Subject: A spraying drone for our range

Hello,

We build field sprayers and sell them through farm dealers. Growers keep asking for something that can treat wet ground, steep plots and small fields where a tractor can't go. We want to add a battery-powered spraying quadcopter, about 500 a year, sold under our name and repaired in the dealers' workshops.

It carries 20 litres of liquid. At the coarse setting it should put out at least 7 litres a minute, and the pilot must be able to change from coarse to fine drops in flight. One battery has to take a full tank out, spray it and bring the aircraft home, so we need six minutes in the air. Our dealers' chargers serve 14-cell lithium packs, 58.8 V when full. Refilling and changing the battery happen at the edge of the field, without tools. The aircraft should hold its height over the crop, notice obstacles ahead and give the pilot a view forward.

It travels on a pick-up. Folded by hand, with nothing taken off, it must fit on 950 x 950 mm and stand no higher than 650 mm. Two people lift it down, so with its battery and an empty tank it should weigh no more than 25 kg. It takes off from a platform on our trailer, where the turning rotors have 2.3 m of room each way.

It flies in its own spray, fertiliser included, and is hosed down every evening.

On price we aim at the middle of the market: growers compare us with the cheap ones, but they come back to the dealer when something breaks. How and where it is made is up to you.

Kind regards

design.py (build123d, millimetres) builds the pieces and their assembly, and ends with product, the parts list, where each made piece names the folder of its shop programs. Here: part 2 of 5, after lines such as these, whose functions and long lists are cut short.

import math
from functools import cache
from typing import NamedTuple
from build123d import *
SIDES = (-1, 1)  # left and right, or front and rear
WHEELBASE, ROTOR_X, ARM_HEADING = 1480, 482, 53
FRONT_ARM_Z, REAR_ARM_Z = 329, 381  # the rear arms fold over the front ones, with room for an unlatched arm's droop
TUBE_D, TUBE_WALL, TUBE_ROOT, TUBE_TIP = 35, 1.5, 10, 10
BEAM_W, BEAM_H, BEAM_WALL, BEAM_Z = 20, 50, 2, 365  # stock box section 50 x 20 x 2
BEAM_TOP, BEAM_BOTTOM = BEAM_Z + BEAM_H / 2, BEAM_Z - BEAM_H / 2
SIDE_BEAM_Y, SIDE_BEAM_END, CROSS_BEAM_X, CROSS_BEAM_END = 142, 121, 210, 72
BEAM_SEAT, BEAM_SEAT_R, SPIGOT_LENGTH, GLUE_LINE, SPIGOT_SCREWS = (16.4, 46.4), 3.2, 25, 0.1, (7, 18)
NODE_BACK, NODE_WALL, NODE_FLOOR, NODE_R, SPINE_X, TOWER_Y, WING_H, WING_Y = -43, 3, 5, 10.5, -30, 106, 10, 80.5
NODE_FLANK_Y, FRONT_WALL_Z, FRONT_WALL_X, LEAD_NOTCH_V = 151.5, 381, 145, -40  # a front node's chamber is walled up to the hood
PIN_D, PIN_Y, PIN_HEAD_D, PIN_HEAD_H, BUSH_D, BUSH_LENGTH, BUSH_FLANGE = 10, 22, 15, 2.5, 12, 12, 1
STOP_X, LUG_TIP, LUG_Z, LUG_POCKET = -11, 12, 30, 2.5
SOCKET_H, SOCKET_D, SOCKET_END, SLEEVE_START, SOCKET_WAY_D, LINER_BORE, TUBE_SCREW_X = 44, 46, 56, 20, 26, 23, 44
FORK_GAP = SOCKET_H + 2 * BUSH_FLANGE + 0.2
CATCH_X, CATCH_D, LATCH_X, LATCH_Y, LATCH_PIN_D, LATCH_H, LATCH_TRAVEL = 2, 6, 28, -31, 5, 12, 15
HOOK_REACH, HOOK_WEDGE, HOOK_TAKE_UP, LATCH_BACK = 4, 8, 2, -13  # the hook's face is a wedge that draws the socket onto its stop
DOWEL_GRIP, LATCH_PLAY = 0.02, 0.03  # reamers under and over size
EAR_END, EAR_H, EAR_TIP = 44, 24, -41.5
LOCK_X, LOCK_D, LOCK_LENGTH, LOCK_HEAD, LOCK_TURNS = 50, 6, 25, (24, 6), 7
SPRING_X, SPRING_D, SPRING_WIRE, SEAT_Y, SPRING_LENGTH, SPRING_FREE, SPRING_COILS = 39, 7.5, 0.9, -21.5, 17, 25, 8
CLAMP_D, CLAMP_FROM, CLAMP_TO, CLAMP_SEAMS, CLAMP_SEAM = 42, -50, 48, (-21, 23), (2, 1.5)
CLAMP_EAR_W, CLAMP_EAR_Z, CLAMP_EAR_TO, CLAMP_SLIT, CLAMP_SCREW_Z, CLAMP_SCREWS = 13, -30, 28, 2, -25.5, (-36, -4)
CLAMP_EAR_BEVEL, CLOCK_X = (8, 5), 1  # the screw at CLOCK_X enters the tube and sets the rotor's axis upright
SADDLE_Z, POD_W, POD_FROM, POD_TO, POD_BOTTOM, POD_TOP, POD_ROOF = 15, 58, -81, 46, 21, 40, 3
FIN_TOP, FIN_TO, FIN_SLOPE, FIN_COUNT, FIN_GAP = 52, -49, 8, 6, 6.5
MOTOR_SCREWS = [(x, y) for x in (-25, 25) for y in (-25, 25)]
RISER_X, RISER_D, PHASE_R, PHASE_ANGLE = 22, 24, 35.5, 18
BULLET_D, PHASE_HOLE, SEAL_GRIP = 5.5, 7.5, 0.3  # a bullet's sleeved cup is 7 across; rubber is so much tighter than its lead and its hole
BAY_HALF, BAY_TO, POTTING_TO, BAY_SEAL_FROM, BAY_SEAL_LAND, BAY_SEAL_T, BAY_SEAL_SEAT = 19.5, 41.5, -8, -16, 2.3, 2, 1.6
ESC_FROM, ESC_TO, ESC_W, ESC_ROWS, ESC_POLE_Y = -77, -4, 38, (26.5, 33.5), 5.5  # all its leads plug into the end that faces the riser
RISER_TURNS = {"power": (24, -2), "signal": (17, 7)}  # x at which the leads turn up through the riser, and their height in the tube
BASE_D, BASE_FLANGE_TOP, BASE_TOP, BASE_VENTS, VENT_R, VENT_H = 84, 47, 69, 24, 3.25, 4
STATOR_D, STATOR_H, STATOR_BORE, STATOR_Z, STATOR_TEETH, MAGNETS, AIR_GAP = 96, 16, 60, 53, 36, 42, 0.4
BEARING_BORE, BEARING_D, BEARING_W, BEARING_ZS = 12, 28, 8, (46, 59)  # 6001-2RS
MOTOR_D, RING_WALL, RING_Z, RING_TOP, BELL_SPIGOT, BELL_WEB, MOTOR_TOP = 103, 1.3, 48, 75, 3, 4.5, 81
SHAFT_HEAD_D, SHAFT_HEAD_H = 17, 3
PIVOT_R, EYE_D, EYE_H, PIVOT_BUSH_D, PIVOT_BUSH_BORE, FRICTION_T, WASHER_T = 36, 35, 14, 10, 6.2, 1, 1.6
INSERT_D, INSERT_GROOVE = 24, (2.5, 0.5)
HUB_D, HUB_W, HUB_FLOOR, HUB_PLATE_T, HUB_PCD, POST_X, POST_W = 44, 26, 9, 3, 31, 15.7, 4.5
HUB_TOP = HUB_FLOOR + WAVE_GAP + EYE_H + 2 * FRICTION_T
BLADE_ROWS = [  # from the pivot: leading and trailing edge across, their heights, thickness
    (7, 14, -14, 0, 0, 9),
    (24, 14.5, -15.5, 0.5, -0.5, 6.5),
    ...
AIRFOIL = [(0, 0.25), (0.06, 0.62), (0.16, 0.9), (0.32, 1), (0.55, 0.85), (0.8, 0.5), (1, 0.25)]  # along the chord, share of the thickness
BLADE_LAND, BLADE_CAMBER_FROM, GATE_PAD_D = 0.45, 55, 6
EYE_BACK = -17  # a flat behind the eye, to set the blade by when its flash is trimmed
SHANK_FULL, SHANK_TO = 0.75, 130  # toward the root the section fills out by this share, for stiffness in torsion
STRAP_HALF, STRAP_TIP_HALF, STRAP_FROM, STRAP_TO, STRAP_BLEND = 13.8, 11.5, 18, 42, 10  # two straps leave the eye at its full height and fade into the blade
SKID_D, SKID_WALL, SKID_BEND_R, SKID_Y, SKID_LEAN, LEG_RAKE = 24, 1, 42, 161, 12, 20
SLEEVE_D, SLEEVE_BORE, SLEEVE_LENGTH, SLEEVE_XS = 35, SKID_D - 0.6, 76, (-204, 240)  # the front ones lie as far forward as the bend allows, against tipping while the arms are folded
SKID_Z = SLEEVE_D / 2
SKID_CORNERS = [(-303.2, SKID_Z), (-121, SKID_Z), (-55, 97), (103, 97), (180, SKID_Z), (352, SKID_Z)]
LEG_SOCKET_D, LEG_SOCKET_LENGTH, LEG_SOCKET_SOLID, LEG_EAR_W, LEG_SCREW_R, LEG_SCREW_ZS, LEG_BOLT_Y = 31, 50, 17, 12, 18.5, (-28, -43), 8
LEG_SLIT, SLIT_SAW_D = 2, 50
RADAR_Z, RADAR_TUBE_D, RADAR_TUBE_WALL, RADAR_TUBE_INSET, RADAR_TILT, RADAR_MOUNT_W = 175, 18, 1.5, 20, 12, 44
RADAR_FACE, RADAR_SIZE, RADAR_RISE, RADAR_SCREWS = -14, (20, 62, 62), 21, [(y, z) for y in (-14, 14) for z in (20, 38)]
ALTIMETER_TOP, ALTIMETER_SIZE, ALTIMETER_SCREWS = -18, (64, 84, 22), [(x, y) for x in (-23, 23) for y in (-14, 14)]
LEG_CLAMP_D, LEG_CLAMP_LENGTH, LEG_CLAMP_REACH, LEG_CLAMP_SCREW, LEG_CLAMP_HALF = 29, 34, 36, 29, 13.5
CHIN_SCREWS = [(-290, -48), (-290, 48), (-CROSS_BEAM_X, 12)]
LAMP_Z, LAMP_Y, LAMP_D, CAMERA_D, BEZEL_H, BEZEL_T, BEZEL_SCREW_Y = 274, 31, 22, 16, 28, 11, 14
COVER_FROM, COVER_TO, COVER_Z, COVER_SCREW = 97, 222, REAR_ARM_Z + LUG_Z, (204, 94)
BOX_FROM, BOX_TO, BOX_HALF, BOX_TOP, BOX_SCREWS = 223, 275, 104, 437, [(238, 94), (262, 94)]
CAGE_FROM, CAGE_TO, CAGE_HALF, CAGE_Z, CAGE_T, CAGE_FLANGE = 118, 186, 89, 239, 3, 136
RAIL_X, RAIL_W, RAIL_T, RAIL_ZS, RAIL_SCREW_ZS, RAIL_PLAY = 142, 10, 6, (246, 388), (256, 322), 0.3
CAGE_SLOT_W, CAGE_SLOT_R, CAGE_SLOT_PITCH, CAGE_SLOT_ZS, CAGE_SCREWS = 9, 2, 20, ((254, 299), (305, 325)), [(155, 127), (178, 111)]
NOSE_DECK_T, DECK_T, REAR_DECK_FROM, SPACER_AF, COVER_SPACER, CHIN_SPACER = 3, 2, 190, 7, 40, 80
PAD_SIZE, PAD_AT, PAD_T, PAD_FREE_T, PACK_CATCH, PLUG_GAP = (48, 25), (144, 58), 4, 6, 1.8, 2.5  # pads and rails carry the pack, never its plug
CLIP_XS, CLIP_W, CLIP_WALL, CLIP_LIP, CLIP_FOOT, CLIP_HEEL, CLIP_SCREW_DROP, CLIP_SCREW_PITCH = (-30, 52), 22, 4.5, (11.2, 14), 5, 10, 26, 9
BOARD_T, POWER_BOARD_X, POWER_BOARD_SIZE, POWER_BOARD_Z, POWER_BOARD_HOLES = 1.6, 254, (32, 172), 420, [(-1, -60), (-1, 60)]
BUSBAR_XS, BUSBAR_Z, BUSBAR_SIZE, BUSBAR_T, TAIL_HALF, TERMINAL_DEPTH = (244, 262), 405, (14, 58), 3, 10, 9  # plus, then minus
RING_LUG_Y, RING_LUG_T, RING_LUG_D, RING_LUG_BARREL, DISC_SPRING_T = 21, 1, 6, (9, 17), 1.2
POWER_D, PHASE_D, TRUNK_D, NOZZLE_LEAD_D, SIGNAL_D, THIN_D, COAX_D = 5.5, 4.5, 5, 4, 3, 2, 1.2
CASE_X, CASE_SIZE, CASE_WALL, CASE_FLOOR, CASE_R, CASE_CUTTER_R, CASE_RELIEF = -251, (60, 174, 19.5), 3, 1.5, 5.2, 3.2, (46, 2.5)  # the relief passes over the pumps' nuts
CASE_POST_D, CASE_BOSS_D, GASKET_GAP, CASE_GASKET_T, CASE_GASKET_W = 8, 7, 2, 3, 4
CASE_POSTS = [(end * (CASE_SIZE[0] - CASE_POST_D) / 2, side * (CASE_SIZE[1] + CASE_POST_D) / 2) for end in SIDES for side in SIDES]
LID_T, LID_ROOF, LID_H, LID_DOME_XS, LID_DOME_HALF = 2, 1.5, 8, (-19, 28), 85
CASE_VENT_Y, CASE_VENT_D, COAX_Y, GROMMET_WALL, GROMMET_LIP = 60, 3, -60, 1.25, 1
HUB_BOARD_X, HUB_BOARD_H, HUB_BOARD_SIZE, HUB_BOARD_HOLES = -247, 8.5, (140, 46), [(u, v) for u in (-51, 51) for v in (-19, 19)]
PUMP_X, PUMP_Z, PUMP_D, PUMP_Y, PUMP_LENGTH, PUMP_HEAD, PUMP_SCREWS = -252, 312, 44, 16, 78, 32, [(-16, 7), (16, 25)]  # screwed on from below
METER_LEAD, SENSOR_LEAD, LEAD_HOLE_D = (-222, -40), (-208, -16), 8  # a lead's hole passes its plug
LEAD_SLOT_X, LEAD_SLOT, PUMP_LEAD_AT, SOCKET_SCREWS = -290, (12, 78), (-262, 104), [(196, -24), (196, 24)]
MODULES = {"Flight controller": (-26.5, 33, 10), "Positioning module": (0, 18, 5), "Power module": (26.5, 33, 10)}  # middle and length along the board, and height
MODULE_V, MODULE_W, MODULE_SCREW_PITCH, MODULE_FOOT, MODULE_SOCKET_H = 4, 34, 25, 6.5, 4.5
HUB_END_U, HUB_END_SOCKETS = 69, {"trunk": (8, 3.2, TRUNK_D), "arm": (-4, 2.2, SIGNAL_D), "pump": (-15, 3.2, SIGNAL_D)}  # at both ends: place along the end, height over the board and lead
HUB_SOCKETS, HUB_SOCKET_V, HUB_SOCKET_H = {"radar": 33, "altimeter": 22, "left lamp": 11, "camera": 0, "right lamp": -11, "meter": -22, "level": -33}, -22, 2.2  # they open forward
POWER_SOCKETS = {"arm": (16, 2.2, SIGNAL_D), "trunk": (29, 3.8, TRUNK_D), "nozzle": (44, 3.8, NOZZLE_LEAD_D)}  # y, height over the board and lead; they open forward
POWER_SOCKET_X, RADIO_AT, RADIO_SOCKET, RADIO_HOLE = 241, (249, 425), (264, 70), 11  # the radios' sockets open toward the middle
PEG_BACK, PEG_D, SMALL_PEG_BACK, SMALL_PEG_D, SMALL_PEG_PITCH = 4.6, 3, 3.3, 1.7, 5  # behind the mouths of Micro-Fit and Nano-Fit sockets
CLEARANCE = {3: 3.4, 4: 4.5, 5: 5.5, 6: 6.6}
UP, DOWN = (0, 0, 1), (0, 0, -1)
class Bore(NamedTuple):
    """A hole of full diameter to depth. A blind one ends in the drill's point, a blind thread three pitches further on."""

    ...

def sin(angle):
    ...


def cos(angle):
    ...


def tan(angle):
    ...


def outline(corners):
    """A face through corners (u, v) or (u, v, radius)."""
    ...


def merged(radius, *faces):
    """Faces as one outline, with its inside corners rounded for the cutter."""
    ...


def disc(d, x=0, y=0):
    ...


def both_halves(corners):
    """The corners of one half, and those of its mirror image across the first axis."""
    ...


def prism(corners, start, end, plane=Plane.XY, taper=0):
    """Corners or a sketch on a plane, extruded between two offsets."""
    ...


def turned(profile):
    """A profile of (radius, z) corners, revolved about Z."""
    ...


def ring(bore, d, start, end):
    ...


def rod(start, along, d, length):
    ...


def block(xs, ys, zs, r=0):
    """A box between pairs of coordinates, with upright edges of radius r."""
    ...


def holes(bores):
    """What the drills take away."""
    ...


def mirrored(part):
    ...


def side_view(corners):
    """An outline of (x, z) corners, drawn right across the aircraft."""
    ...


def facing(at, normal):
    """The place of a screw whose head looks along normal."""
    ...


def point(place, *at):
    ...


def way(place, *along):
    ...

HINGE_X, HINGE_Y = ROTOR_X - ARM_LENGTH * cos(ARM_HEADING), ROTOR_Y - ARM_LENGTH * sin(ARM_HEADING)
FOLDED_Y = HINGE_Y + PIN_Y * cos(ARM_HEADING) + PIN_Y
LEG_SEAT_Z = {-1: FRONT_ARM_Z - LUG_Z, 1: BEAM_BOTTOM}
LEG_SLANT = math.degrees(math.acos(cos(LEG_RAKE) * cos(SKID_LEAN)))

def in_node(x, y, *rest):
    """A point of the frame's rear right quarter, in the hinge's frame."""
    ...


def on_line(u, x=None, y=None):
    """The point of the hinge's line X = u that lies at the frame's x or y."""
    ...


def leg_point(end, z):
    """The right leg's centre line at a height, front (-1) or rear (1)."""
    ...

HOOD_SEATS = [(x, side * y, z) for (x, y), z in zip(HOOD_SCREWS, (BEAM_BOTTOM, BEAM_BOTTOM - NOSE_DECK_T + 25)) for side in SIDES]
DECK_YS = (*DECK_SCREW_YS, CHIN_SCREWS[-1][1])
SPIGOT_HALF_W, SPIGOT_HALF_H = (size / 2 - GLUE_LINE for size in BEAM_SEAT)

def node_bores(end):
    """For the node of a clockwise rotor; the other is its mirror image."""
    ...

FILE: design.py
def node(end):
    """Joins two beams and a leg, and carries the fork of the fold. Leads and hose cross its open chamber."""
    z = BEAM_Z - (REAR_ARM_Z if end > 0 else FRONT_ARM_Z)
    floor, top = LEG_SEAT_Z[end] - BEAM_Z + z, max(z + BEAM_H / 2, LUG_Z)
    inner_y, outer_y = SIDE_BEAM_Y - SPIGOT_HALF_W, SIDE_BEAM_Y + SPIGOT_HALF_W
    inner_x, outer_x = CROSS_BEAM_X - SPIGOT_HALF_W, CROSS_BEAM_X + SPIGOT_HALF_W
    side_root = [in_node(SIDE_BEAM_END, inner_y), in_node(SIDE_BEAM_END, outer_y)]
    cross_root = [in_node(outer_x, CROSS_BEAM_END), in_node(inner_x, CROSS_BEAM_END)]
    cheek = PIN_Y + 8
    flare = [in_node(SIDE_BEAM_END + 1.5, outer_y, NODE_R), in_node(SIDE_BEAM_END + 7.5, NODE_FLANK_Y)]  # thickens the wall beside the cable ways
    gusset = [*flare, ((NODE_FLANK_Y - HINGE_Y - cheek * cos(ARM_HEADING)) / sin(ARM_HEADING), cheek, NODE_R), (STOP_X, cheek)]
    heel = (*on_line(STOP_X, x=outer_x), 8)
    back = [(*on_line(NODE_BACK, x=inner_x), NODE_R), (*on_line(NODE_BACK, y=inner_y), NODE_R)]
    with BuildPart() as part:
        add(prism([*side_root, *gusset, heel, *cross_root, *back], floor, top))
        if end > 0:
            x, y, _ = leg_point(end, LEG_SEAT_Z[end])
            wing = [(outer_x - 2, CROSS_BEAM_END), (outer_x, CROSS_BEAM_END), (outer_x, WING_Y, 5.2), (x + 17, WING_Y, 10), (x + 17, y + 17, 14)]
            u, v = on_line(STOP_X, y=y + 17)
            add(prism([*(in_node(*corner) for corner in wing), (u, v, NODE_R), (u, v + 4), (u - 3, v + 4)], floor, floor + WING_H))
            add(prism([in_node(150, 40), in_node(260, 40), in_node(260, TOWER_Y), in_node(150, TOWER_Y)], z + BEAM_H / 2, top), mode=Mode.SUBTRACT)
        else:
            # The chamber's walls carry the upper lug's thrust to the spigots, at under 100 MPa with the rotor at full power.
            # They stand as high as the hood allows, but for a notch that the leads pass.
            add(prism([on_line(SPINE_X, x=260), on_line(SPINE_X, x=FRONT_WALL_X), in_node(FRONT_WALL_X, 200), in_node(260, 200)], FRONT_WALL_Z - FRONT_ARM_Z, top), mode=Mode.SUBTRACT)
            shelf = [(SPINE_X, -120), (SPINE_X, LEAD_NOTCH_V), (STOP_X, LEAD_NOTCH_V), on_line(STOP_X, y=NODE_FLANK_Y), in_node(SIDE_BEAM_END, NODE_FLANK_Y), (40, 90), (40, -120)]
            add(prism(shelf, LUG_Z, top), mode=Mode.SUBTRACT)
        # Spigots, rounded to the corners of their seats and with a lead-in at the sides
        for start, along in ((in_node(SIDE_BEAM_END, SIDE_BEAM_Y), (-cos(ARM_HEADING), sin(ARM_HEADING), 0)), (in_node(CROSS_BEAM_X, CROSS_BEAM_END), (-sin(ARM_HEADING), -cos(ARM_HEADING), 0))):
            plan = both_halves([(0, SPIGOT_HALF_W), (SPIGOT_LENGTH - 0.8, SPIGOT_HALF_W), (SPIGOT_LENGTH, SPIGOT_HALF_W - 0.8)])
            section = [(u * SPIGOT_HALF_W, v * SPIGOT_HALF_H, BEAM_SEAT_R - GLUE_LINE) for u, v in ((-1, -1), (1, -1), (1, 1), (-1, 1))]
            add(Plane((*start, z), x_dir=along, z_dir=UP).location * (prism(plan, -BEAM_H, BEAM_H) & prism(section, 0, SPIGOT_LENGTH, Plane.YZ)))
        # Fork
        lug = [(STOP_X - 2, LATCH_Y - 22), (STOP_X, LATCH_Y - 22), (STOP_X, LATCH_Y - 13, NODE_R), (LUG_TIP, LATCH_Y - 7, 7), (LUG_TIP, PIN_Y + 11, 11), (-3, PIN_Y + 11, 5), (-7.5, cheek, NODE_R), (STOP_X - 2, cheek)]
        for up in SIDES:
            add(prism(lug, *sorted((up * FORK_GAP / 2, up * LUG_Z))))
            add(block((-7, 7), (LATCH_Y + 9, PIN_Y - 12), sorted((up * (LUG_Z - LUG_POCKET), up * LUG_Z)), 5.5), mode=Mode.SUBTRACT)
        # Chamber and its window toward the arm
        near, far = STOP_X - 4, NODE_BACK + NODE_WALL
        chamber = [on_line(near, y=outer_y - NODE_WALL), on_line(near, x=outer_x - NODE_WALL), on_line(far, x=outer_x - NODE_WALL), on_line(far, y=outer_y - NODE_WALL)]
        add(prism([(*corner, NODE_R) for corner in chamber], floor + NODE_FLOOR, top), mode=Mode.SUBTRACT)
        add(prism([(y, h, 6.5) for y, h in ((-14, -14), (14, -14), (14, 14), (-14, 14))], STOP_X - 11, STOP_X, Plane.YZ), mode=Mode.SUBTRACT)
        add(holes(node_bores(end)), mode=Mode.SUBTRACT)
    return part.part


def make_front_left_node():
    return node(-1)


def make_front_right_node():
    return mirrored(node(-1))


def make_rear_right_node():
    return node(1)


def make_rear_left_node():
    return mirrored(node(1))


CLIP_REACH = FOLDED_Y - SIDE_BEAM_Y - BEAM_W / 2


def clip_moulding():
    """Each jaw gives 3.5 at about 22 N/mm, so that the tube pulls out at some 65 N: 6.8 N m about a rear fold, where half a g gives 5.7.
    Z = 0 is the parting plane; X looks away from the beam, the foot reaches along Y."""
    r, reach, tip, (lip, mouth) = TUBE_D / 2, CLIP_REACH, CLIP_SCREW_DROP + CLIP_HEEL, CLIP_LIP
    with BuildPart() as clip:
        with BuildSketch() as section:
            Circle(r + CLIP_WALL)
            add(outline([(-reach, -6), (-r - 1, -9), (-r - 1, 0.5), (-reach + CLIP_FOOT, 15), (-reach + CLIP_FOOT, tip), (-reach, tip)]))
            add(outline([(6, -r - 6), (40, -r - 6), (40, r + 6), (6, r + 6)]), mode=Mode.SUBTRACT)
            for side in SIDES:
                add(outline([(4, side * (r - 0.5)), (lip, side * mouth), (20, side * (r + 0.5), 1), (20, side * (r + 3.5), 1), (lip, side * (mouth + 5)), (4, side * (r + 4))]))
            Circle(r, mode=Mode.SUBTRACT)
            add(outline([(-reach + 4, -3.3), (0.7 - r - CLIP_WALL, -5.2), (0.3 - r - CLIP_WALL, -0.3), (-reach + 4, 12.5)]), mode=Mode.SUBTRACT)
        extrude(section.sketch, amount=CLIP_W / 2, taper=0.6)
        mirror(about=Plane.XY)
    return clip.part


def make_arm_clip():
    with BuildPart() as clip:
        add(clip_moulding())
        add(holes(clip_bores()), mode=Mode.SUBTRACT)
    return clip.part


def clip_bores():
    return [Bore((-CLIP_REACH, CLIP_SCREW_DROP, side * CLIP_SCREW_PITCH / 2), (1, 0, 0), CLEARANCE[3], CLIP_FOOT + 1) for side in SIDES]


# ---- Landing gear
def skid_corners():
    """In the skid's own plane, from the front socket to the rear one."""
    flat = lambda x, z: Vector(x, (z - SKID_Z) / cos(SKID_LEAN))
    tips = [flat(*leg_point(end, LEG_SEAT_Z[end])[::2]) + Vector(end * sin(LEG_RAKE), -cos(LEG_RAKE)) * LEG_SOCKET_SOLID for end in SIDES]
    return [tips[0], *(flat(*corner) for corner in SKID_CORNERS), tips[1]]


def skid_place(side):
    return Pos(0, side * SKID_Y, SKID_Z) * Rot(90 + side * SKID_LEAN, 0, 0)


def make_skid():
    with BuildPart() as skid:
        with BuildLine() as path:
            FilletPolyline(*skid_corners(), radius=SKID_BEND_R)
        start, second = skid_corners()[:2]
        with BuildSketch(Plane(start, z_dir=second - start)):
            Circle(SKID_D / 2)
            Circle(SKID_D / 2 - SKID_WALL, mode=Mode.SUBTRACT)
        sweep(path=path.wire())
    return skid.part


def make_foot_sleeve():
    return ring(SLEEVE_BORE, SLEEVE_D, -SLEEVE_LENGTH / 2, SLEEVE_LENGTH / 2)


def leg_socket_bores():
    seat = Rot(0, LEG_SLANT, 0)
    bolts = [Bore((0, side * LEG_BOLT_Y, 0), way(seat, *DOWN), 5, 9, "tapped", True) for side in SIDES]
    clamps = [Bore((-LEG_SCREW_R, -LEG_EAR_W / 2, z), (0, 1, 0), d, depth, kind) for z in LEG_SCREW_ZS for d, depth, kind in ((CLEARANCE[4], LEG_EAR_W / 2, "plain"), (4, LEG_EAR_W + 1, "tapped"))]
    return bolts + clamps


def leg_slit_centre():
    """Where the slitting saw ends, as x and z."""
    return -SKID_D / 2 - SLIT_SAW_D / 2 + 8, LEG_SCREW_ZS[0] - 10


def leg_socket_section():
    return merged(0.4, disc(LEG_SOCKET_D), outline(both_halves([(0, LEG_EAR_W / 2), (-LEG_SCREW_R - 5, LEG_EAR_W / 2, 1.5)])))


def make_leg_socket():
    """Z is the leg's axis, zero in the slanted seat; the clamp's ears look toward the aircraft's middle."""
    with BuildPart() as socket:
        with BuildSketch(Plane.XY.offset(-LEG_SOCKET_LENGTH)):
            add(leg_socket_section())
        extrude(amount=LEG_SOCKET_LENGTH + 15)
        split(bisect_by=Plane(origin=(0, 0, 0), z_dir=way(Rot(0, LEG_SLANT, 0), *UP)), keep=Keep.BOTTOM)
        add(rod((0, 0, -LEG_SOCKET_SOLID), DOWN, SKID_D + 0.05, LEG_SOCKET_LENGTH), mode=Mode.SUBTRACT)
        with BuildSketch(Plane.XZ):
            x, z = leg_slit_centre()
            with Locations((x, z - 30)):
                SlotCenterToCenter(60, SLIT_SAW_D, rotation=90)
        extrude(amount=LEG_SLIT / 2, both=True, mode=Mode.SUBTRACT)
        add(holes(leg_socket_bores()), mode=Mode.SUBTRACT)
    return socket.part


# ---- Radar mounting
RADAR_X, RADAR_LEG_Y, _ = leg_point(-1, RADAR_Z)
LEG_SPLAY = math.degrees(math.asin(cos(LEG_RAKE) * sin(SKID_LEAN)))  # out of square with the radar tube
RADAR_TUBE_LENGTH = 2 * round(RADAR_LEG_Y - RADAR_TUBE_INSET)


def leg_clamp_place(side):
    """Z runs up along the leg; X looks in, and the radar tube lies in the plane of X and Z."""
    leg = Vector(leg_point(-1, RADAR_Z + 10)) - Vector(leg_point(-1, RADAR_Z))
    return Plane((RADAR_X, side * RADAR_LEG_Y, RADAR_Z), x_dir=(0, -side, 0), z_dir=(leg.X, 0, leg.Z)).location * Rot(0, LEG_SPLAY, 0)


def leg_clamp_bores():
    square = Rot(0, -LEG_SPLAY, 0)
    inward, seat = way(square, -1, 0, 0), RADAR_LEG_Y - RADAR_TUBE_LENGTH / 2
    return [
        Bore(point(square, LEG_CLAMP_REACH + 4, 0, 0), inward, RADAR_TUBE_D + 0.1, LEG_CLAMP_REACH + 4 - seat, "flat"),
        Bore(point(square, seat, 0, 0), inward, 6, 12, "tapped"),
        *(Bore(point(square, LEG_CLAMP_SCREW, side * LEG_CLAMP_HALF, 0), (0, -side, 0), 4, 8, "tapped") for side in SIDES),
    ]


def make_leg_clamp():
    """Z is the leg's axis."""
    with BuildPart() as clamp:
        with BuildSketch():
            Circle(LEG_CLAMP_D / 2)
        extrude(amount=LEG_CLAMP_LENGTH / 2, both=True)
        with BuildSketch(Plane.XY.offset(-8)):
            add(merged(6.5, disc(LEG_CLAMP_D), outline(both_halves([(0, LEG_CLAMP_HALF), (LEG_CLAMP_REACH, LEG_CLAMP_HALF, 2)]))))
        extrude(amount=LEG_CLAMP_LENGTH / 2 + 8)
        Cylinder(SKID_D / 2 + 0.1, LEG_CLAMP_LENGTH, mode=Mode.SUBTRACT)
        add(holes(leg_clamp_bores()), mode=Mode.SUBTRACT)
    return clamp.part


def make_radar_tube():
    return ring(RADAR_TUBE_D - 2 * RADAR_TUBE_WALL, RADAR_TUBE_D, -RADAR_TUBE_LENGTH / 2, RADAR_TUBE_LENGTH / 2)


RADAR_SEAT = Rot(0, RADAR_TILT, 0) * Pos(RADAR_FACE, 0, 0)
MOUNT_WALL = 4


def radar_mount_section():
    """As x and z about the radar tube."""
    head = [point(RADAR_SEAT, depth, 0, RADAR_RISE + 22)[::2] for depth in (MOUNT_WALL, 0)]
    root = lambda corner, z: (corner[0] - (corner[1] - z) * tan(RADAR_TILT), z, 1)
    foot, tip = ALTIMETER_TOP + MOUNT_WALL, ALTIMETER_SCREWS[-1][0] + 6
    with BuildSketch() as section:
        add(outline([(-tip, ALTIMETER_TOP), (tip, ALTIMETER_TOP), (tip, foot), (15, foot, 1), (15, 12.5, 6), root(head[0], 12.5), *head, root(head[1], foot), (-tip, foot)]))
        Circle(RADAR_TUBE_D / 2 + 0.1, mode=Mode.SUBTRACT)
    return section.sketch


def radar_mount_bores():
    radar = [Bore(point(RADAR_SEAT, 0, y, z), way(RADAR_SEAT, 1, 0, 0), CLEARANCE[3], MOUNT_WALL + 1) for y, z in RADAR_SCREWS]
    altimeter = [Bore((x, y, ALTIMETER_TOP), UP, CLEARANCE[3], MOUNT_WALL + 1) for x, y in ALTIMETER_SCREWS]
    return radar + altimeter + [Bore((15, side * 12, 0), (-1, 0, 0), 5, 12, "tapped") for side in SIDES]


def make_radar_mount():
    with BuildPart() as mount:
        with BuildSketch(Plane.XZ):
            add(radar_mount_section())
        extrude(amount=RADAR_MOUNT_W / 2, both=True)
        add(holes(radar_mount_bores()), mode=Mode.SUBTRACT)
    return mount.part


def bezel_bores():
    pockets = [Bore((u, 0, BEZEL_T), DOWN, d + 0.1, BEZEL_T - 2, "flat") for u, d in ((0, CAMERA_D), (-LAMP_Y, LAMP_D), (LAMP_Y, LAMP_D))]
    leads = [Bore((u, 0, 2), DOWN, LEAD_HOLE_D, 2) for u in (0, -LAMP_Y, LAMP_Y)]
    return pockets + leads + [Bore((side * BEZEL_SCREW_Y, 0, 0), UP, 3, 7, "tapped", True) for side in SIDES]


def make_lamp_bezel():
    with BuildPart() as bezel:
        with BuildSketch():
            SlotCenterToCenter(2 * LAMP_Y, BEZEL_H)
        extrude(amount=BEZEL_T)
        add(holes(bezel_bores()), mode=Mode.SUBTRACT)
    return bezel.part


# ---- Sheet pieces
CLINCH_HOLE, STANDOFF_HOLE = {3: 4.2, 4: 5.4, 5: 6.4}, 4.2
CAGE_BEND_R = 3


def plate(corners, thickness, openings):
    """Flat sheet with round openings (x, y, d)."""
    with BuildPart() as part:
        with BuildSketch():
            add(outline(corners))
            for x, y, d in openings:
                with Locations((x, y)):
                    Circle(d / 2, mode=Mode.SUBTRACT)
        extrude(amount=thickness)
    return part.part


def pump_place(side):
    """Z runs outward along the pump's axis, from the manifold's face; the outlet looks aft along X."""
    return Plane((PUMP_X, side * PUMP_Y, PUMP_Z), x_dir=(1, 0, 0), z_dir=(0, side, 0)).location


def pump_screw_points():
    return [point(pump_place(side), u, 0, w)[:2] for side in SIDES for u, w in PUMP_SCREWS]


def lead_slot(grow=0):
    """For the sensors' leads, ahead of the board's case."""
    width, length = (size + 2 * grow for size in LEAD_SLOT)
    with BuildSketch() as slot:
        SlotOverall(length, width, rotation=90)
    return slot.sketch


def pump_lead_points():
    return [(PUMP_LEAD_AT[0], side * PUMP_LEAD_AT[1]) for side in SIDES]

def make_nose_deck():
    tongue, back = CROSS_BEAM_END - SPIGOT_LENGTH - 4, CASE_X + CASE_SIZE[0] / 2 + 0.5
    corners = both_halves([(-311, 60, 5), (-256, 124, 5), (-238, 124, 5), (back, 98, 5), (back, tongue, 4), (-CROSS_BEAM_X + BEAM_W / 2, tongue, 3)])
    openings = [(x, y, CLINCH_HOLE[3] if z == BEAM_BOTTOM else STANDOFF_HOLE) for x, y, z in HOOD_SEATS]
    openings += [(x, y, CLINCH_HOLE[4]) for x, y in CHIN_SCREWS[:2] + pump_screw_points()] + [(-CROSS_BEAM_X, y, CLEARANCE[4]) for y in DECK_YS]
    openings += [(CASE_X + x, y, CLEARANCE[3]) for x, y in CASE_POSTS] + [(x, y, grommet_hole(SIGNAL_D)) for x, y in pump_lead_points()]
    with BuildPart() as deck:
        add(plate(corners, NOSE_DECK_T, openings))
        add(Pos(LEAD_SLOT_X, 0, 0) * prism(lead_slot(), 0, NOSE_DECK_T), mode=Mode.SUBTRACT)
    return deck.part


def rear_deck_spacers():
    return [(x, side * y) for x, y in (COVER_SCREW, *BOX_SCREWS) for side in SIDES]


def make_rear_deck():
    corners = both_halves([(REAR_DECK_FROM, BOX_HALF, 4), (BOX_TO, BOX_HALF, 4)])
    openings = [(CROSS_BEAM_X, side * (CROSS_BEAM_END - inset), CLEARANCE[5]) for side in SIDES for inset in SPIGOT_SCREWS]
    openings += [(x, y, 3.4) for x, y in rear_deck_spacers()] + [(POWER_BOARD_X + x, y, STANDOFF_HOLE) for x, y in POWER_BOARD_HOLES]
    openings += [(x, y, CLEARANCE[3]) for x, y in SOCKET_SCREWS]
    return plate(corners, DECK_T, openings)


def cage_slots():
    """In a side wall, as x and the heights of both ends."""
    return [((CAGE_FROM + CAGE_TO) / 2 + k * CAGE_SLOT_PITCH, *ends) for k in (-1, 0, 1) for ends in CAGE_SLOT_ZS]


def make_battery_cage():
    """A slotted stirrup under the rear nodes; the pack stands on two pads on its floor."""
    t, r = CAGE_T, CAGE_BEND_R
    floor, top = CAGE_Z + t, BEAM_BOTTOM
    half = [(CAGE_HALF + t, CAGE_Z, r + t), (CAGE_HALF + t, top - t, r), (CAGE_FLANGE, top - t), (CAGE_FLANGE, top), (CAGE_HALF, top, r + t), (CAGE_HALF, floor, r)]
    with BuildPart() as cage:
        add(prism([*half, *((-c[0], *c[1:]) for c in reversed(half))], CAGE_FROM, CAGE_TO, Plane.YZ))
        for x, low, high in cage_slots():
            add(side_view([(x + u * CAGE_SLOT_W / 2, z, CAGE_SLOT_R) for u, z in ((-1, low), (1, low), (1, high), (-1, high))]), mode=Mode.SUBTRACT)
        add([rod((x, side * y, top), DOWN, CLEARANCE[4], t) for x, y in CAGE_SCREWS for side in SIDES], mode=Mode.SUBTRACT)
        add([rod((RAIL_X, side * CAGE_HALF, z), (0, side, 0), CLEARANCE[4], t) for z in RAIL_SCREW_ZS for side in SIDES], mode=Mode.SUBTRACT)
    return cage.part


def pad_corners():
    length, width = PAD_SIZE
    return both_halves([(-length / 2, width / 2, 3), (length / 2, width / 2, 3)])


def make_battery_pad():
    """Closed-cell foam, drawn at its free thickness"""
    return prism(pad_corners(), 0, PAD_FREE_T)


def rail_bores():
    return [Bore((0, RAIL_T / 2, z), (0, -1, 0), 4, RAIL_T, "tapped") for z in RAIL_SCREW_ZS]


def make_battery_rail():
    """Stands inside the cage's wall and runs in a groove of the pack, which it guides for 130 before the contacts meet"""
    with BuildPart() as rail:
        add(block((-RAIL_W / 2, RAIL_W / 2), (-RAIL_T / 2, RAIL_T / 2), RAIL_ZS))
        add(holes(rail_bores()), mode=Mode.SUBTRACT)
    return rail.part


def make_busbar():
    """Lies across the socket's terminal; each end takes the lugs of two arms."""
    width, length = BUSBAR_SIZE
    return plate(both_halves([(-width / 2, length / 2, 3), (width / 2, length / 2, 3)]), BUSBAR_T, [(0, 0, CLEARANCE[5]), *((0, side * RING_LUG_Y, CLINCH_HOLE[5]) for side in SIDES)])


def make_power_board():
    length, width = POWER_BOARD_SIZE
    openings = [(x, y, 3.2) for x, y in POWER_BOARD_HOLES] + [(x - POWER_BOARD_X, 0, 5.3) for x in BUSBAR_XS]
    openings += [(POWER_SOCKET_X + PEG_BACK - POWER_BOARD_X, side * POWER_SOCKETS[name][0], PEG_D) for name in ("trunk", "nozzle") for side in SIDES]
    openings += [(RADIO_SOCKET[0] + u * SMALL_PEG_PITCH / 2 - POWER_BOARD_X, side * (RADIO_SOCKET[1] + SMALL_PEG_BACK), SMALL_PEG_D) for u in SIDES for side in SIDES]
    return plate(both_halves([(-length / 2, width / 2, 2), (length / 2, width / 2, 2)]), BOARD_T, openings)


def module_screws(name):
    return [(MODULES[name][0], MODULE_V + side * MODULE_SCREW_PITCH / 2) for side in SIDES]


def hub_board_holes():
    return HUB_BOARD_HOLES + [at for name in MODULES for at in module_screws(name)]


def make_hub_board():
    length, width = HUB_BOARD_SIZE
    pegs = [(end * (HUB_END_U - PEG_BACK), HUB_END_SOCKETS[name][0], PEG_D) for name in ("trunk", "pump") for end in SIDES]
    return plate(both_halves([(-length / 2, width / 2, 2), (length / 2, width / 2, 2)]), BOARD_T, [(u, v, 3.2) for u, v in hub_board_holes()] + pegs)


# ---- The hub board's case, about the middle of its underside
CASE_POST_H, HUB_BOARD_SHIFT = CASE_SIZE[2] + GASKET_GAP, HUB_BOARD_X - CASE_X


def grommet_hole(lead):
    return lead + 2 * GROMMET_WALL


def case_leads(*sizes):
    """Where leads of these diameters leave the case, each in line with its socket: the place on the wall's outside, and the diameter."""
    half_x, half_y, top = CASE_SIZE[0] / 2, CASE_SIZE[1] / 2, HUB_BOARD_H + BOARD_T
    ahead = [(-u, THIN_D) for u in HUB_SOCKETS.values()] + [(COAX_Y, COAX_D)]
    leads = [(facing((-half_x, y, top + HUB_SOCKET_H), (-1, 0, 0)), d) for y, d in ahead]
    leads += [(facing((HUB_BOARD_SHIFT + v, side * half_y, top + rise), (0, side, 0)), d) for v, rise, d in HUB_END_SOCKETS.values() for side in SIDES]
    return [(place, d) for place, d in leads if d in sizes or not sizes]


CASE_VENT = facing((-CASE_SIZE[0] / 2, CASE_VENT_Y, CASE_SIZE[2] / 2), (-1, 0, 0))


def case_corners(inset, r):
    half_x, half_y = (size / 2 - inset for size in CASE_SIZE[:2])
    return both_halves([(-half_x, half_y, r), (half_x, half_y, r)])


def case_plan():
    """With an ear for each post."""
    (x, y), r = CASE_POSTS[-1], CASE_POST_D / 2
    ear = [(x - r, y - r, CASE_CUTTER_R), (x - r, y + r, r), (x + r, y + r, r)]
    return both_halves([*((-c[0], *c[1:]) for c in reversed(ear)), *ear])


def case_bores():
    posts = [Bore((x, y, z), along, 3, 7.5, "tapped", True) for x, y in CASE_POSTS for z, along in ((CASE_POST_H, DOWN), (0, UP))]
    board = [Bore((HUB_BOARD_SHIFT + v, -u, HUB_BOARD_H), DOWN, 3, 5.2, "tapped", True) for u, v in HUB_BOARD_HOLES]
    walls = [*((place, grommet_hole(d)) for place, d in case_leads()), (CASE_VENT, CASE_VENT_D)]
    return posts + board + [Bore(point(place, 0, 0, 0), way(place, 0, 0, -1), d, CASE_WALL) for place, d in walls]


def make_board_case():
    """A closed tray. Its posts stop the lid when the gasket is squeezed by a third; every lead passes a grommet in an upright wall."""
    (half, relief), r, rim = CASE_RELIEF, CASE_CUTTER_R, CASE_SIZE[2]
    (u, v), boss, step = HUB_BOARD_HOLES[-1], CASE_BOSS_D / 2, relief + CASE_FLOOR
    x, y = (size / 2 - CASE_WALL for size in CASE_SIZE[:2])
    ledge = HUB_BOARD_SHIFT + v - boss
    with BuildPart() as case:
        add(prism(case_plan(), 0, rim))
        add([rod((*at, rim), UP, CASE_POST_D, GASKET_GAP) for at in CASE_POSTS])
        add(block((-x - CASE_WALL, x + CASE_WALL), (-half, half), (0, relief)), mode=Mode.SUBTRACT)
        add(prism(case_corners(CASE_WALL, CASE_R), HUB_BOARD_H, rim), mode=Mode.SUBTRACT)
        # The board stands on two ledges of the rear wall and on two bosses.
        room = both_halves([(-x, y, CASE_R), (x, y, CASE_R), (x, u + boss, r), (ledge, u + boss, boss), (ledge, u - boss, boss), (x, u - boss, r)])
        add(prism(room, step, HUB_BOARD_H), mode=Mode.SUBTRACT)
        add([rod((HUB_BOARD_SHIFT - v, side * u, step), UP, CASE_BOSS_D, HUB_BOARD_H - step) for side in SIDES])
        add([block((-x, x), (side * (u + boss + 1), side * y), (CASE_FLOOR, step), CASE_R) for side in SIDES], mode=Mode.SUBTRACT)
        add(holes(case_bores()), mode=Mode.SUBTRACT)
    return case.part


def lid_bores():
    return [Bore((x, y, LID_T), DOWN, CLEARANCE[3], LID_T) for x, y in CASE_POSTS]


def make_case_lid():
    """Its dome covers the modules; in front it stays low, under the hood."""
    (front, back), half = LID_DOME_XS, LID_DOME_HALF
    with BuildPart() as lid:
        add(prism(case_plan(), 0, LID_T))
        add(block(LID_DOME_XS, (-half, half), (LID_T, LID_H), CASE_R + LID_T))
        add(block((front + LID_T, back - LID_T), (LID_T - half, half - LID_T), (0, LID_H - LID_ROOF), CASE_R), mode=Mode.SUBTRACT)
        add(holes(lid_bores()), mode=Mode.SUBTRACT)
    return lid.part


def case_gasket_corners():
    """Outside, then inside."""
    return case_corners(0, CASE_R + CASE_WALL - 1), case_corners(CASE_GASKET_W, CASE_R)


def make_case_gasket():
    """Closed-cell foam in one piece, glued under the lid and drawn at its free thickness."""
    outside, inside = (prism(corners, 0, CASE_GASKET_T) for corners in case_gasket_corners())
    return joined(outside, less=[inside])


# ---- Arm fold
def socket_bores():
    return [
        Bore((0, PIN_Y, SOCKET_H / 2), DOWN, BUSH_D, SOCKET_H, "reamed"),
        Bore((LATCH_X, LATCH_Y, EAR_H / 2), DOWN, LATCH_PIN_D - DOWEL_GRIP, EAR_H, "reamed"),
        *(Bore((TUBE_SCREW_X, 0, up * SOCKET_H / 2), (0, 0, -up), 5, 6, "tapped") for up in SIDES),
        *(Bore((x, -SOCKET_D / 2, 0), (0, 1, 0), SPRING_D + 1, SOCKET_D / 2 + SEAT_Y, "flat") for x in (SPRING_X, LOCK_X)),
    ]


def make_arm_socket():
    """The same either way up, so that one piece serves all four arms."""
    r, half, knuckle = SOCKET_D / 2, SOCKET_H / 2, -STOP_X - 0.5
    with BuildPart() as socket:
        with BuildSketch():
            heel = outline([(STOP_X, -r, 2), (SLEEVE_START, -r), (SLEEVE_START, r), (0, r), (1 - knuckle, PIN_Y), (STOP_X, PIN_Y - 5)])
            add(merged(6.5, heel, disc(2 * knuckle, 0, PIN_Y)))
        extrude(amount=half, both=True)
        with BuildSketch(Plane.YZ.offset(SLEEVE_START)):
            Circle(r)
            Rectangle(SOCKET_D, SOCKET_H, mode=Mode.INTERSECT)
        extrude(amount=SOCKET_END - SLEEVE_START)
        # Ears for the latch
        add(prism(merged(6.5, disc(SOCKET_D), outline(both_halves([(0, EAR_H / 2), (EAR_TIP, EAR_H / 2)]))), SLEEVE_START, EAR_END, Plane.YZ) & block((0, EAR_END), (EAR_TIP, 0), (-half, half)))
        add(block((SLEEVE_START, EAR_END), (EAR_TIP, -r), (-LATCH_H / 2 - 0.2, LATCH_H / 2 + 0.2)), mode=Mode.SUBTRACT)
        add(rod((TUBE_ROOT, 0, 0), (1, 0, 0), TUBE_D + 0.1, SOCKET_END), mode=Mode.SUBTRACT)
        add(rod((STOP_X, 0, 0), (1, 0, 0), SOCKET_WAY_D, SOCKET_END), mode=Mode.SUBTRACT)
        add(holes(socket_bores()), mode=Mode.SUBTRACT)
    return socket.part


PIN_GROOVE_Z, PIN_GROOVE_D, PIN_GROOVE_W = -2 * LUG_Z - 0.2, 8, 1.1  # DIN 6799


def make_hinge_pin():
    r, groove, head = PIN_D / 2 - 0.02, PIN_GROOVE_D / 2, PIN_HEAD_D / 2
    low, end = PIN_GROOVE_Z - PIN_GROOVE_W, PIN_GROOVE_Z - 3
    return turned([(0, PIN_HEAD_H), (head - 0.5, PIN_HEAD_H), (head, PIN_HEAD_H - 0.5), (head, 0), (r, 0), (r, PIN_GROOVE_Z), (groove, PIN_GROOVE_Z), (groove, low), (r, low), (r, end + 0.6), (r - 0.6, end), (0, end)])


LATCH_FRONT = 0.5  # the tail's edge toward the socket


def latch_bores():
    return [
        Bore((0, 0, LATCH_H / 2), DOWN, LATCH_PIN_D + LATCH_PLAY, LATCH_H, "reamed"),
        Bore((SPRING_X - LATCH_X, LATCH_FRONT + 1, 0), (0, -1, 0), SPRING_D + 1, LATCH_FRONT + 1 + LATCH_Y - SEAT_Y + SPRING_LENGTH, "flat"),
        Bore((LOCK_X - LATCH_X, LATCH_FRONT, 0), (0, -1, 0), LOCK_D, LATCH_FRONT - LATCH_BACK, "tapped"),
    ]


def make_latch():
    """About its pivot. The spring drops the hook behind the catch pin, and the lock screw in the tail wedges it tight; it can go 2 deeper for tolerance and wear.
    The pad meets the socket's heel only while the arm is folded, and then holds the ramp in the pin's way. A thumb on the tail frees the hook."""
    catch, r = CATCH_X - LATCH_X, CATCH_D / 2
    face = lambda y: catch - r / cos(HOOK_WEDGE) - y * tan(HOOK_WEDGE)
    belly, nose, rest = -r - HOOK_TAKE_UP - 0.3, catch - 12, -SOCKET_D / 2 - LATCH_Y - 1.2
    hook = [(face(belly), belly, 2.6), (face(HOOK_REACH), HOOK_REACH, 0.4), (face(HOOK_REACH) - 1.5, HOOK_REACH, 0.4), (nose, -5, 2), (nose, LATCH_BACK, 4)]
    tail = [(44, LATCH_BACK, 2), (45, -7, 2), (34, LATCH_FRONT, 6), (6.5, LATCH_FRONT, 2.6), (3.5, 5.5, 3)]
    pad = [(-7, 5.5, 2.6), (-10, rest, 1), (-16, rest, 1), (-20, belly, 2.6)]
    with BuildPart() as latch:
        add(prism(hook + tail + pad, -LATCH_H / 2, LATCH_H / 2))
        add(holes(latch_bores()), mode=Mode.SUBTRACT)
    return latch.part


def make_latch_spring():
    return ring(SPRING_D - 2 * SPRING_WIRE, SPRING_D, 0, SPRING_LENGTH)


# ---- Motor pod
def pod_clamp_section():
    """As y and z: a ring with ears below and a saddle above."""
    r, ear, half = CLAMP_D / 2, CLAMP_EAR_W / 2, POD_W / 2
    with BuildSketch() as section:
        Circle(r)
        add(outline([(-half, POD_BOTTOM, 0.5), (-half, SADDLE_Z, 0.5), (half, SADDLE_Z, 0.5), (half, POD_BOTTOM, 0.5)]))
        add(outline([(-ear, -r + 3), (-ear, CLAMP_EAR_Z, 1), (ear, CLAMP_EAR_Z, 1), (ear, -r + 3)]))
        Circle(TUBE_D / 2 + 0.03, mode=Mode.SUBTRACT)
    return section.sketch


def pod_clamp_bores():
    bores = [Bore((x, y, POD_BOTTOM), DOWN, CLEARANCE[4], POD_BOTTOM - SADDLE_Z) for x, y in MOTOR_SCREWS]
    bores += [Bore((RISER_X, 0, POD_BOTTOM), DOWN, RISER_D, 9), Bore((CLOCK_X, 0, POD_BOTTOM), DOWN, 4, 4, "tapped")]
    return bores + [Bore((x, -CLAMP_EAR_W / 2, CLAMP_SCREW_Z), (0, 1, 0), d, depth, kind) for x in CLAMP_SCREWS for d, depth, kind in ((CLEARANCE[4], CLAMP_EAR_W / 2, "plain"), (4, CLAMP_EAR_W + 1, "tapped"))]


def make_pod_clamp():
    with BuildPart() as clamp:
        with BuildSketch(Plane.YZ.offset(CLAMP_FROM)):
            add(pod_clamp_section())
        extrude(amount=CLAMP_TO - CLAMP_FROM)
        add(side_view([(CLAMP_EAR_TO, CLAMP_EAR_Z), (CLAMP_EAR_TO, -CLAMP_D / 2, 6.5), (CLAMP_TO, -CLAMP_D / 2), (CLAMP_TO, CLAMP_EAR_Z)]), mode=Mode.SUBTRACT)
        add(side_view([(CLAMP_FROM, CLAMP_EAR_Z), (CLAMP_FROM + CLAMP_EAR_BEVEL[0], CLAMP_EAR_Z), (CLAMP_FROM, CLAMP_EAR_Z + CLAMP_EAR_BEVEL[1])]), mode=Mode.SUBTRACT)
        add(block((CLAMP_FROM, CLAMP_TO), (-CLAMP_SLIT / 2, CLAMP_SLIT / 2), (CLAMP_EAR_Z, 0)), mode=Mode.SUBTRACT)
        for x in CLAMP_SEAMS:
            for side in SIDES:
                add(block((x - CLAMP_SEAM[0] / 2, x + CLAMP_SEAM[0] / 2), sorted((side * (CLAMP_D / 2 - CLAMP_SEAM[1]), side * CLAMP_D)), (-10, 10)), mode=Mode.SUBTRACT)
        add(holes(pod_clamp_bores()), mode=Mode.SUBTRACT)
    return clamp.part


PHASE_POINTS = [(PHASE_R * cos(k * PHASE_ANGLE), PHASE_R * sin(k * PHASE_ANGLE)) for k in (-1, 0, 1)]


def housing_bores():
    return [Bore((x, y, POD_TOP), DOWN, CLEARANCE[4], POD_TOP - POD_BOTTOM) for x, y in MOTOR_SCREWS] + [Bore((x, y, POD_TOP), DOWN, PHASE_HOLE, POD_ROOF) for x, y in PHASE_POINTS]


def housing_room():
    half, wall = POD_W / 2, 2.5
    return both_halves([(POD_FROM + wall, half - wall, 5.5), (-40, half - wall, 5.5), (-32, BAY_HALF, 5.5), (BAY_TO, BAY_HALF, 5.5)])


def bay_seal_corners(play=0.2):
    land = BAY_SEAL_LAND - play
    return both_halves([(BAY_SEAL_FROM + play, BAY_HALF + land, 5.5 - play), (BAY_TO + land, BAY_HALF + land, 5.5 + land)])


def make_controller_housing():
    """Open below: the speed controller is potted in at one end, the other is a sealed bay for its plugs. The spigot centres the motor and holds the bearings up."""
    half = POD_W / 2
    with BuildPart() as housing:
        add(block((POD_FROM, POD_TO), (-half, half), (POD_BOTTOM, POD_TOP), 4))
        with BuildSketch(Plane.XZ):
            add(outline([(POD_FROM + 4, POD_TOP), (FIN_TO, POD_TOP), (FIN_TO, FIN_TOP - FIN_SLOPE), (FIN_TO - FIN_SLOPE, FIN_TOP), (POD_FROM + 4, FIN_TOP)]))
        extrude(amount=half, both=True)
        pitch = (POD_W + FIN_GAP) / FIN_COUNT
        with Locations((POD_FROM, 0, POD_TOP)):
            with GridLocations(0, pitch, 1, FIN_COUNT - 1):
                Box(FIN_TO - POD_FROM, FIN_GAP, FIN_TOP - POD_TOP, align=(Align.MIN, Align.CENTER, Align.MIN), mode=Mode.SUBTRACT)
        add(ring(BEARING_D - 4, BEARING_D - 0.05, POD_TOP, BEARING_ZS[0]))
        add(prism(housing_room(), POD_BOTTOM, POD_TOP - POD_ROOF), mode=Mode.SUBTRACT)
        add(prism(bay_seal_corners(0), POD_BOTTOM, POD_BOTTOM + BAY_SEAL_SEAT), mode=Mode.SUBTRACT)
        add(holes(housing_bores()), mode=Mode.SUBTRACT)
    return housing.part


def bay_seal_holes():
    """For the clocking screw's head, and for the supply, signal and lamp leads."""
    leads = [(RISER_TURNS["power"][0] - 1, side * ESC_POLE_Y, POWER_D) for side in SIDES]
    leads += [(RISER_TURNS["signal"][0] - back, side * ESC_POLE_Y, d) for side, back, d in zip(SIDES, (1.5, 0.5), (SIGNAL_D, THIN_D))]
    return [(CLOCK_X, 0, 8), *((x, y, d - SEAL_GRIP) for x, y, d in leads)]


def make_bay_seal():
    """The bay's floor. It is glued on the saddle over the riser and grips each lead; housing and potting squeeze its rim by a fifth"""
    return plate(bay_seal_corners(), BAY_SEAL_T, bay_seal_holes())


LAMP_SPIGOT, LAMP_DEPTH, LAMP_WALL, LAMP_DIODES = 7, 12, 2.2, 12


def make_lamp_cap():
    """Z runs out along the arm from the clamp's end; the guard plate hangs toward -Y, as far as the clamp's ear."""
    r, bore = CLAMP_D / 2, TUBE_D / 2
    inner = bore - LAMP_WALL
    with BuildPart() as cap:
        add(turned([(inner + 0.2, -LAMP_SPIGOT), (bore - 0.15, -LAMP_SPIGOT), (bore - 0.02, 0), (r, 0), (r - 0.1, LAMP_WALL), (bore + 0.4, LAMP_WALL + 1), (bore - 0.4, LAMP_DEPTH, 3.5),
                    (0, LAMP_DEPTH), (0, LAMP_DEPTH - LAMP_WALL), (inner - 0.4, LAMP_DEPTH - LAMP_WALL, 1.3)]))
        add(prism([(-15, -12), (-17, CLAMP_EAR_Z, 3), (17, CLAMP_EAR_Z, 3), (15, -12), (10, -16), (-10, -16)], 0, LAMP_WALL - 0.2))
        for x in (-6, 0, 6):
            add(prism([(x - 0.9, CLAMP_EAR_Z + 1), (x + 0.9, CLAMP_EAR_Z + 1), (x + 0.9, -r - 1), (x - 0.9, -r - 1)], 1, 6, taper=2))
    return cap.part


# ---- Motor
def motor_base_bores():
    flange = BASE_FLANGE_TOP - POD_TOP
    bores = [Bore((x, y, POD_TOP), UP, 4, flange, "tapped") for x, y in MOTOR_SCREWS] + [Bore((x, y, POD_TOP), UP, PHASE_HOLE, flange) for x, y in PHASE_POINTS]
    return bores + [Bore((22 * cos(turn), 22 * sin(turn), POD_TOP), UP, 10, BASE_TOP - POD_TOP) for turn in range(18, 378, 36)]


def motor_base_profile():
    bore, seat, r, lip = BEARING_D / 2, STATOR_BORE / 2 - 0.02, BASE_D / 2, BEARING_ZS[1] + BEARING_W
    return [(bore + 0.4, POD_TOP), (r - 0.5, POD_TOP), (r, POD_TOP + 0.5), (r, BASE_FLANGE_TOP), (seat + 1.5, BASE_FLANGE_TOP), (seat + 1.5, STATOR_Z), (seat, STATOR_Z), (seat, BASE_TOP - 0.6),
            (seat - 0.6, BASE_TOP), (bore - 2, BASE_TOP), (bore - 2, lip), (bore, lip), (bore, POD_TOP + 0.4)]


def base_vent_angles():
    return [(k + 0.5) * 360 / BASE_VENTS for k in range(BASE_VENTS)]


def make_motor_base():
    with BuildPart() as base:
        add(turned(motor_base_profile()))
        with BuildSketch(Plane.XY.offset(POD_TOP)):
            with PolarLocations(BASE_D / 2 + 1, BASE_VENTS, start_angle=base_vent_angles()[0]):
                Circle(VENT_R)
        extrude(amount=VENT_H, mode=Mode.SUBTRACT)
        add(holes(motor_base_bores()), mode=Mode.SUBTRACT)
    return base.part


HUB_SCREWS = [(HUB_PCD / 2 * cos(turn), HUB_PCD / 2 * sin(turn)) for turn in (60, 120, 240, 300)]
BELL_BOSS_D, BELL_WINDOWS, BELL_RIM = 17, 6, 2.5
BELL_NOTCHES, NOTCH_R, NOTCH_DEPTH, NOTCH_H = 12, 4, 1.8, 3.5  # round the crown's edge
NOTCH_CIRCLE = MOTOR_D / 2 + NOTCH_R - NOTCH_DEPTH


def bell_bores():
    return [Bore((x, y, MOTOR_TOP), DOWN, 3, BELL_WEB, "tapped") for x, y in HUB_SCREWS]


def bell_profile():
    """As turned; the hollow under the web is milled."""
    r, spigot, bore, foot = MOTOR_D / 2, MOTOR_D / 2 - RING_WALL - 0.02, BEARING_BORE / 2, BEARING_ZS[1] + BEARING_W
    low = RING_TOP - BELL_SPIGOT
    return [(bore, MOTOR_TOP), (r - 1, MOTOR_TOP), (r, MOTOR_TOP - 1), (r, RING_TOP), (spigot, RING_TOP), (spigot, low + 0.4), (spigot - 0.4, low), (BELL_BOSS_D / 2, low), (BELL_BOSS_D / 2, foot), (bore, foot)]


def make_motor_bell():
    inner = MOTOR_D / 2 - RING_WALL - BELL_RIM
    with BuildPart() as bell:
        add(turned(bell_profile()))
        add(ring(BELL_BOSS_D + 3, 2 * inner, RING_TOP - BELL_SPIGOT, MOTOR_TOP - BELL_WEB), mode=Mode.SUBTRACT)
        with BuildSketch(Plane.XY.offset(MOTOR_TOP)):
            with PolarLocations(0, BELL_WINDOWS, start_angle=30):
                add(outline(both_halves([(26, 9, 4), (43, 18, 4)])))
        extrude(amount=-BELL_WEB, mode=Mode.SUBTRACT)
        with BuildSketch(Plane.XY.offset(MOTOR_TOP)):
            with PolarLocations(NOTCH_CIRCLE, BELL_NOTCHES):
                Circle(NOTCH_R)
        extrude(amount=-NOTCH_H, mode=Mode.SUBTRACT)
        add(holes(bell_bores()), mode=Mode.SUBTRACT)
    return bell.part


SHAFT_END = BEARING_ZS[0] + 0.3  # short of the lower ring's face, so that the end screw clamps both inner rings and their spacer
SHAFT_THREAD = Bore((0, 0, SHAFT_END), UP, 6, 13, "tapped", True)


def shaft_profile():
    r, head, seat = BEARING_BORE / 2, SHAFT_HEAD_D / 2, BEARING_ZS[1] + BEARING_W + 1
    top, tight = MOTOR_TOP + SHAFT_HEAD_H, r + 0.015
    return [(0, top), (head - 0.5, top), (head, top - 0.5), (head, MOTOR_TOP), (tight, MOTOR_TOP), (tight, seat + 0.5), (r, seat), (r, SHAFT_END + 0.5), (r - 0.5, SHAFT_END), (0, SHAFT_END)]


def make_motor_shaft():
    with BuildPart() as shaft:
        add(turned(shaft_profile()))
        add(holes([SHAFT_THREAD]), mode=Mode.SUBTRACT)
    return shaft.part


BEARING_GAP, SHAFT_SPACER_D = BEARING_ZS[1] - BEARING_ZS[0] - BEARING_W, 16


def make_bearing_spacer():
    return ring(BEARING_D - 4, BEARING_D - 0.1, 0, BEARING_GAP)


def make_shaft_spacer():
    """Between the inner rings, so that the end screw's force does not pass through the balls."""
    return ring(BEARING_BORE + 0.1, SHAFT_SPACER_D, 0, BEARING_GAP)


# ---- Propeller
def hub_bores():
    pivots = [Bore((side * PIVOT_R, 0, HUB_FLOOR), DOWN, 6, HUB_FLOOR, "tapped") for side in SIDES]
    screws = [Bore((x, y, HUB_FLOOR), DOWN, CLEARANCE[3], HUB_FLOOR) for x, y in HUB_SCREWS]
    return [*pivots, *screws, Bore((0, 0, 0), UP, SHAFT_HEAD_D + 0.1, SHAFT_HEAD_H + 0.5, "flat")]


def make_propeller_hub():
    waist = HUB_W / 2
    with BuildPart() as hub:
        with BuildSketch():
            SlotCenterToCenter(2 * PIVOT_R, HUB_W)
            add(outline(both_halves([(-PIVOT_R, waist), (-POST_X - 8, waist, 12), (-10, HUB_D / 2, 12), (10, HUB_D / 2, 12), (POST_X + 8, waist, 12), (PIVOT_R, waist)])))
        extrude(amount=HUB_FLOOR)
        with BuildSketch(Plane.XY.offset(HUB_FLOOR)):
            with Locations((-POST_X, 0), (0, 0), (POST_X, 0)):
                RectangleRounded(POST_W, 18, 2)
        extrude(amount=HUB_TOP - HUB_FLOOR)
        add(holes(hub_bores()), mode=Mode.SUBTRACT)
    return hub.part


def make_hub_plate():
    end = PIVOT_R + HUB_W / 2
    corners = both_halves([(-end, HUB_W / 2, 12), (-24, HUB_W / 2, 6), (-16, 9.5, 6), (16, 9.5, 6), (24, HUB_W / 2, 6), (end, HUB_W / 2, 12)])
    return plate(corners, HUB_PLATE_T, [(side * PIVOT_R, 0, CLEARANCE[6]) for side in SIDES])


def make_blade_bush():
    return ring(PIVOT_BUSH_BORE, PIVOT_BUSH_D, 0, HUB_TOP - HUB_FLOOR)


def blade_section(x, lead, trail, lead_z, trail_z, thickness):
    """Even above and below at the root; further out cambered on top and nearly flat below. Each edge has a small land."""
    above = 0.5 + 0.3 * min(x / BLADE_CAMBER_FROM, 1) ** 2
    chord = lambda s, rise: (x, lead + (trail - lead) * s, lead_z + (trail_z - lead_z) * s + rise)
    full = SHANK_FULL * max(1 - x / SHANK_TO, 0)
    depth = lambda share: max(thickness * (share + full * (1 - share)), 2 * BLADE_LAND) - 2 * BLADE_LAND
    with BuildLine() as section:
        upper = Spline(*(chord(s, BLADE_LAND + above * depth(share) * (0 < s < 1)) for s, share in AIRFOIL))
        lower = Spline(*(chord(s, -BLADE_LAND - (1 - above) * depth(share) * (0 < s < 1)) for s, share in AIRFOIL))
        Line(upper @ 0, lower @ 0)
        Line(upper @ 1, lower @ 1)
    return Face(section.wire())


def blade_rows():
    """The rows at steps that shorten toward both ends, so that the loft does not bulge."""
    first, last = BLADE_ROWS[0][0], BLADE_ROWS[-1][0]
    xs = [first + (last - first) * (1 - cos(180 * k / 18)) / 2 for k in range(19)]
    rows = []
    for x in xs[:1] + xs[2:-2] + xs[-1:]:
        a, b = next((a, b) for a, b in zip(BLADE_ROWS, BLADE_ROWS[1:]) if x <= b[0] + 1e-6)
        rows.append([p + (q - p) * (x - a[0]) / (b[0] - a[0]) for p, q in zip(a, b)])
    return rows


def make_blade_insert():
    """Moulded into the blade's eye, where it spreads the pull and takes the wear; the groove keys it. The blade's innermost ply is glass cloth, which keeps the carbon off the aluminium"""
    (width, depth), half = INSERT_GROOVE, EYE_H / 2
    with BuildPart() as insert:
        add(ring(PIVOT_BUSH_D + 0.1, INSERT_D, 0, EYE_H))
        add(ring(INSERT_D - 2 * depth, INSERT_D, half - width / 2, half + width / 2), mode=Mode.SUBTRACT)
    return insert.part


def drafted_both_ways(plan, half, angle):
    """A plan on the parting face, raised to either side of it."""
    with BuildPart() as part:
        extrude(plan, amount=half)
        draft(part.faces().filter_by(Plane.XY, reverse=True), Plane.XY, angle)
        mirror(about=Plane.XY)
    return part.part

def blade_eye():
    """The eye and the wedge that ties it to the blade; coring leaves the wedge's two edges as straps."""
    r, half = EYE_D / 2, EYE_H / 2
    with BuildSketch() as plan:
        Circle(r)
        add(outline(both_halves([(0, STRAP_HALF), (r, STRAP_HALF), (STRAP_TO, STRAP_TIP_HALF)])))
        fillet(plan.vertices().filter_by_position(Axis.X, 1, r - 1), STRAP_BLEND)
    with BuildPart() as eye:
        add(drafted_both_ways(plan.sketch, half, 1))
        add(prism(both_halves([(EYE_BACK, 0), (EYE_BACK + half * tan(1), half), (STRAP_FROM, half), (STRAP_TO, 0)]), -EYE_D, EYE_D, Plane.XZ), mode=Mode.INTERSECT)
    return eye.part
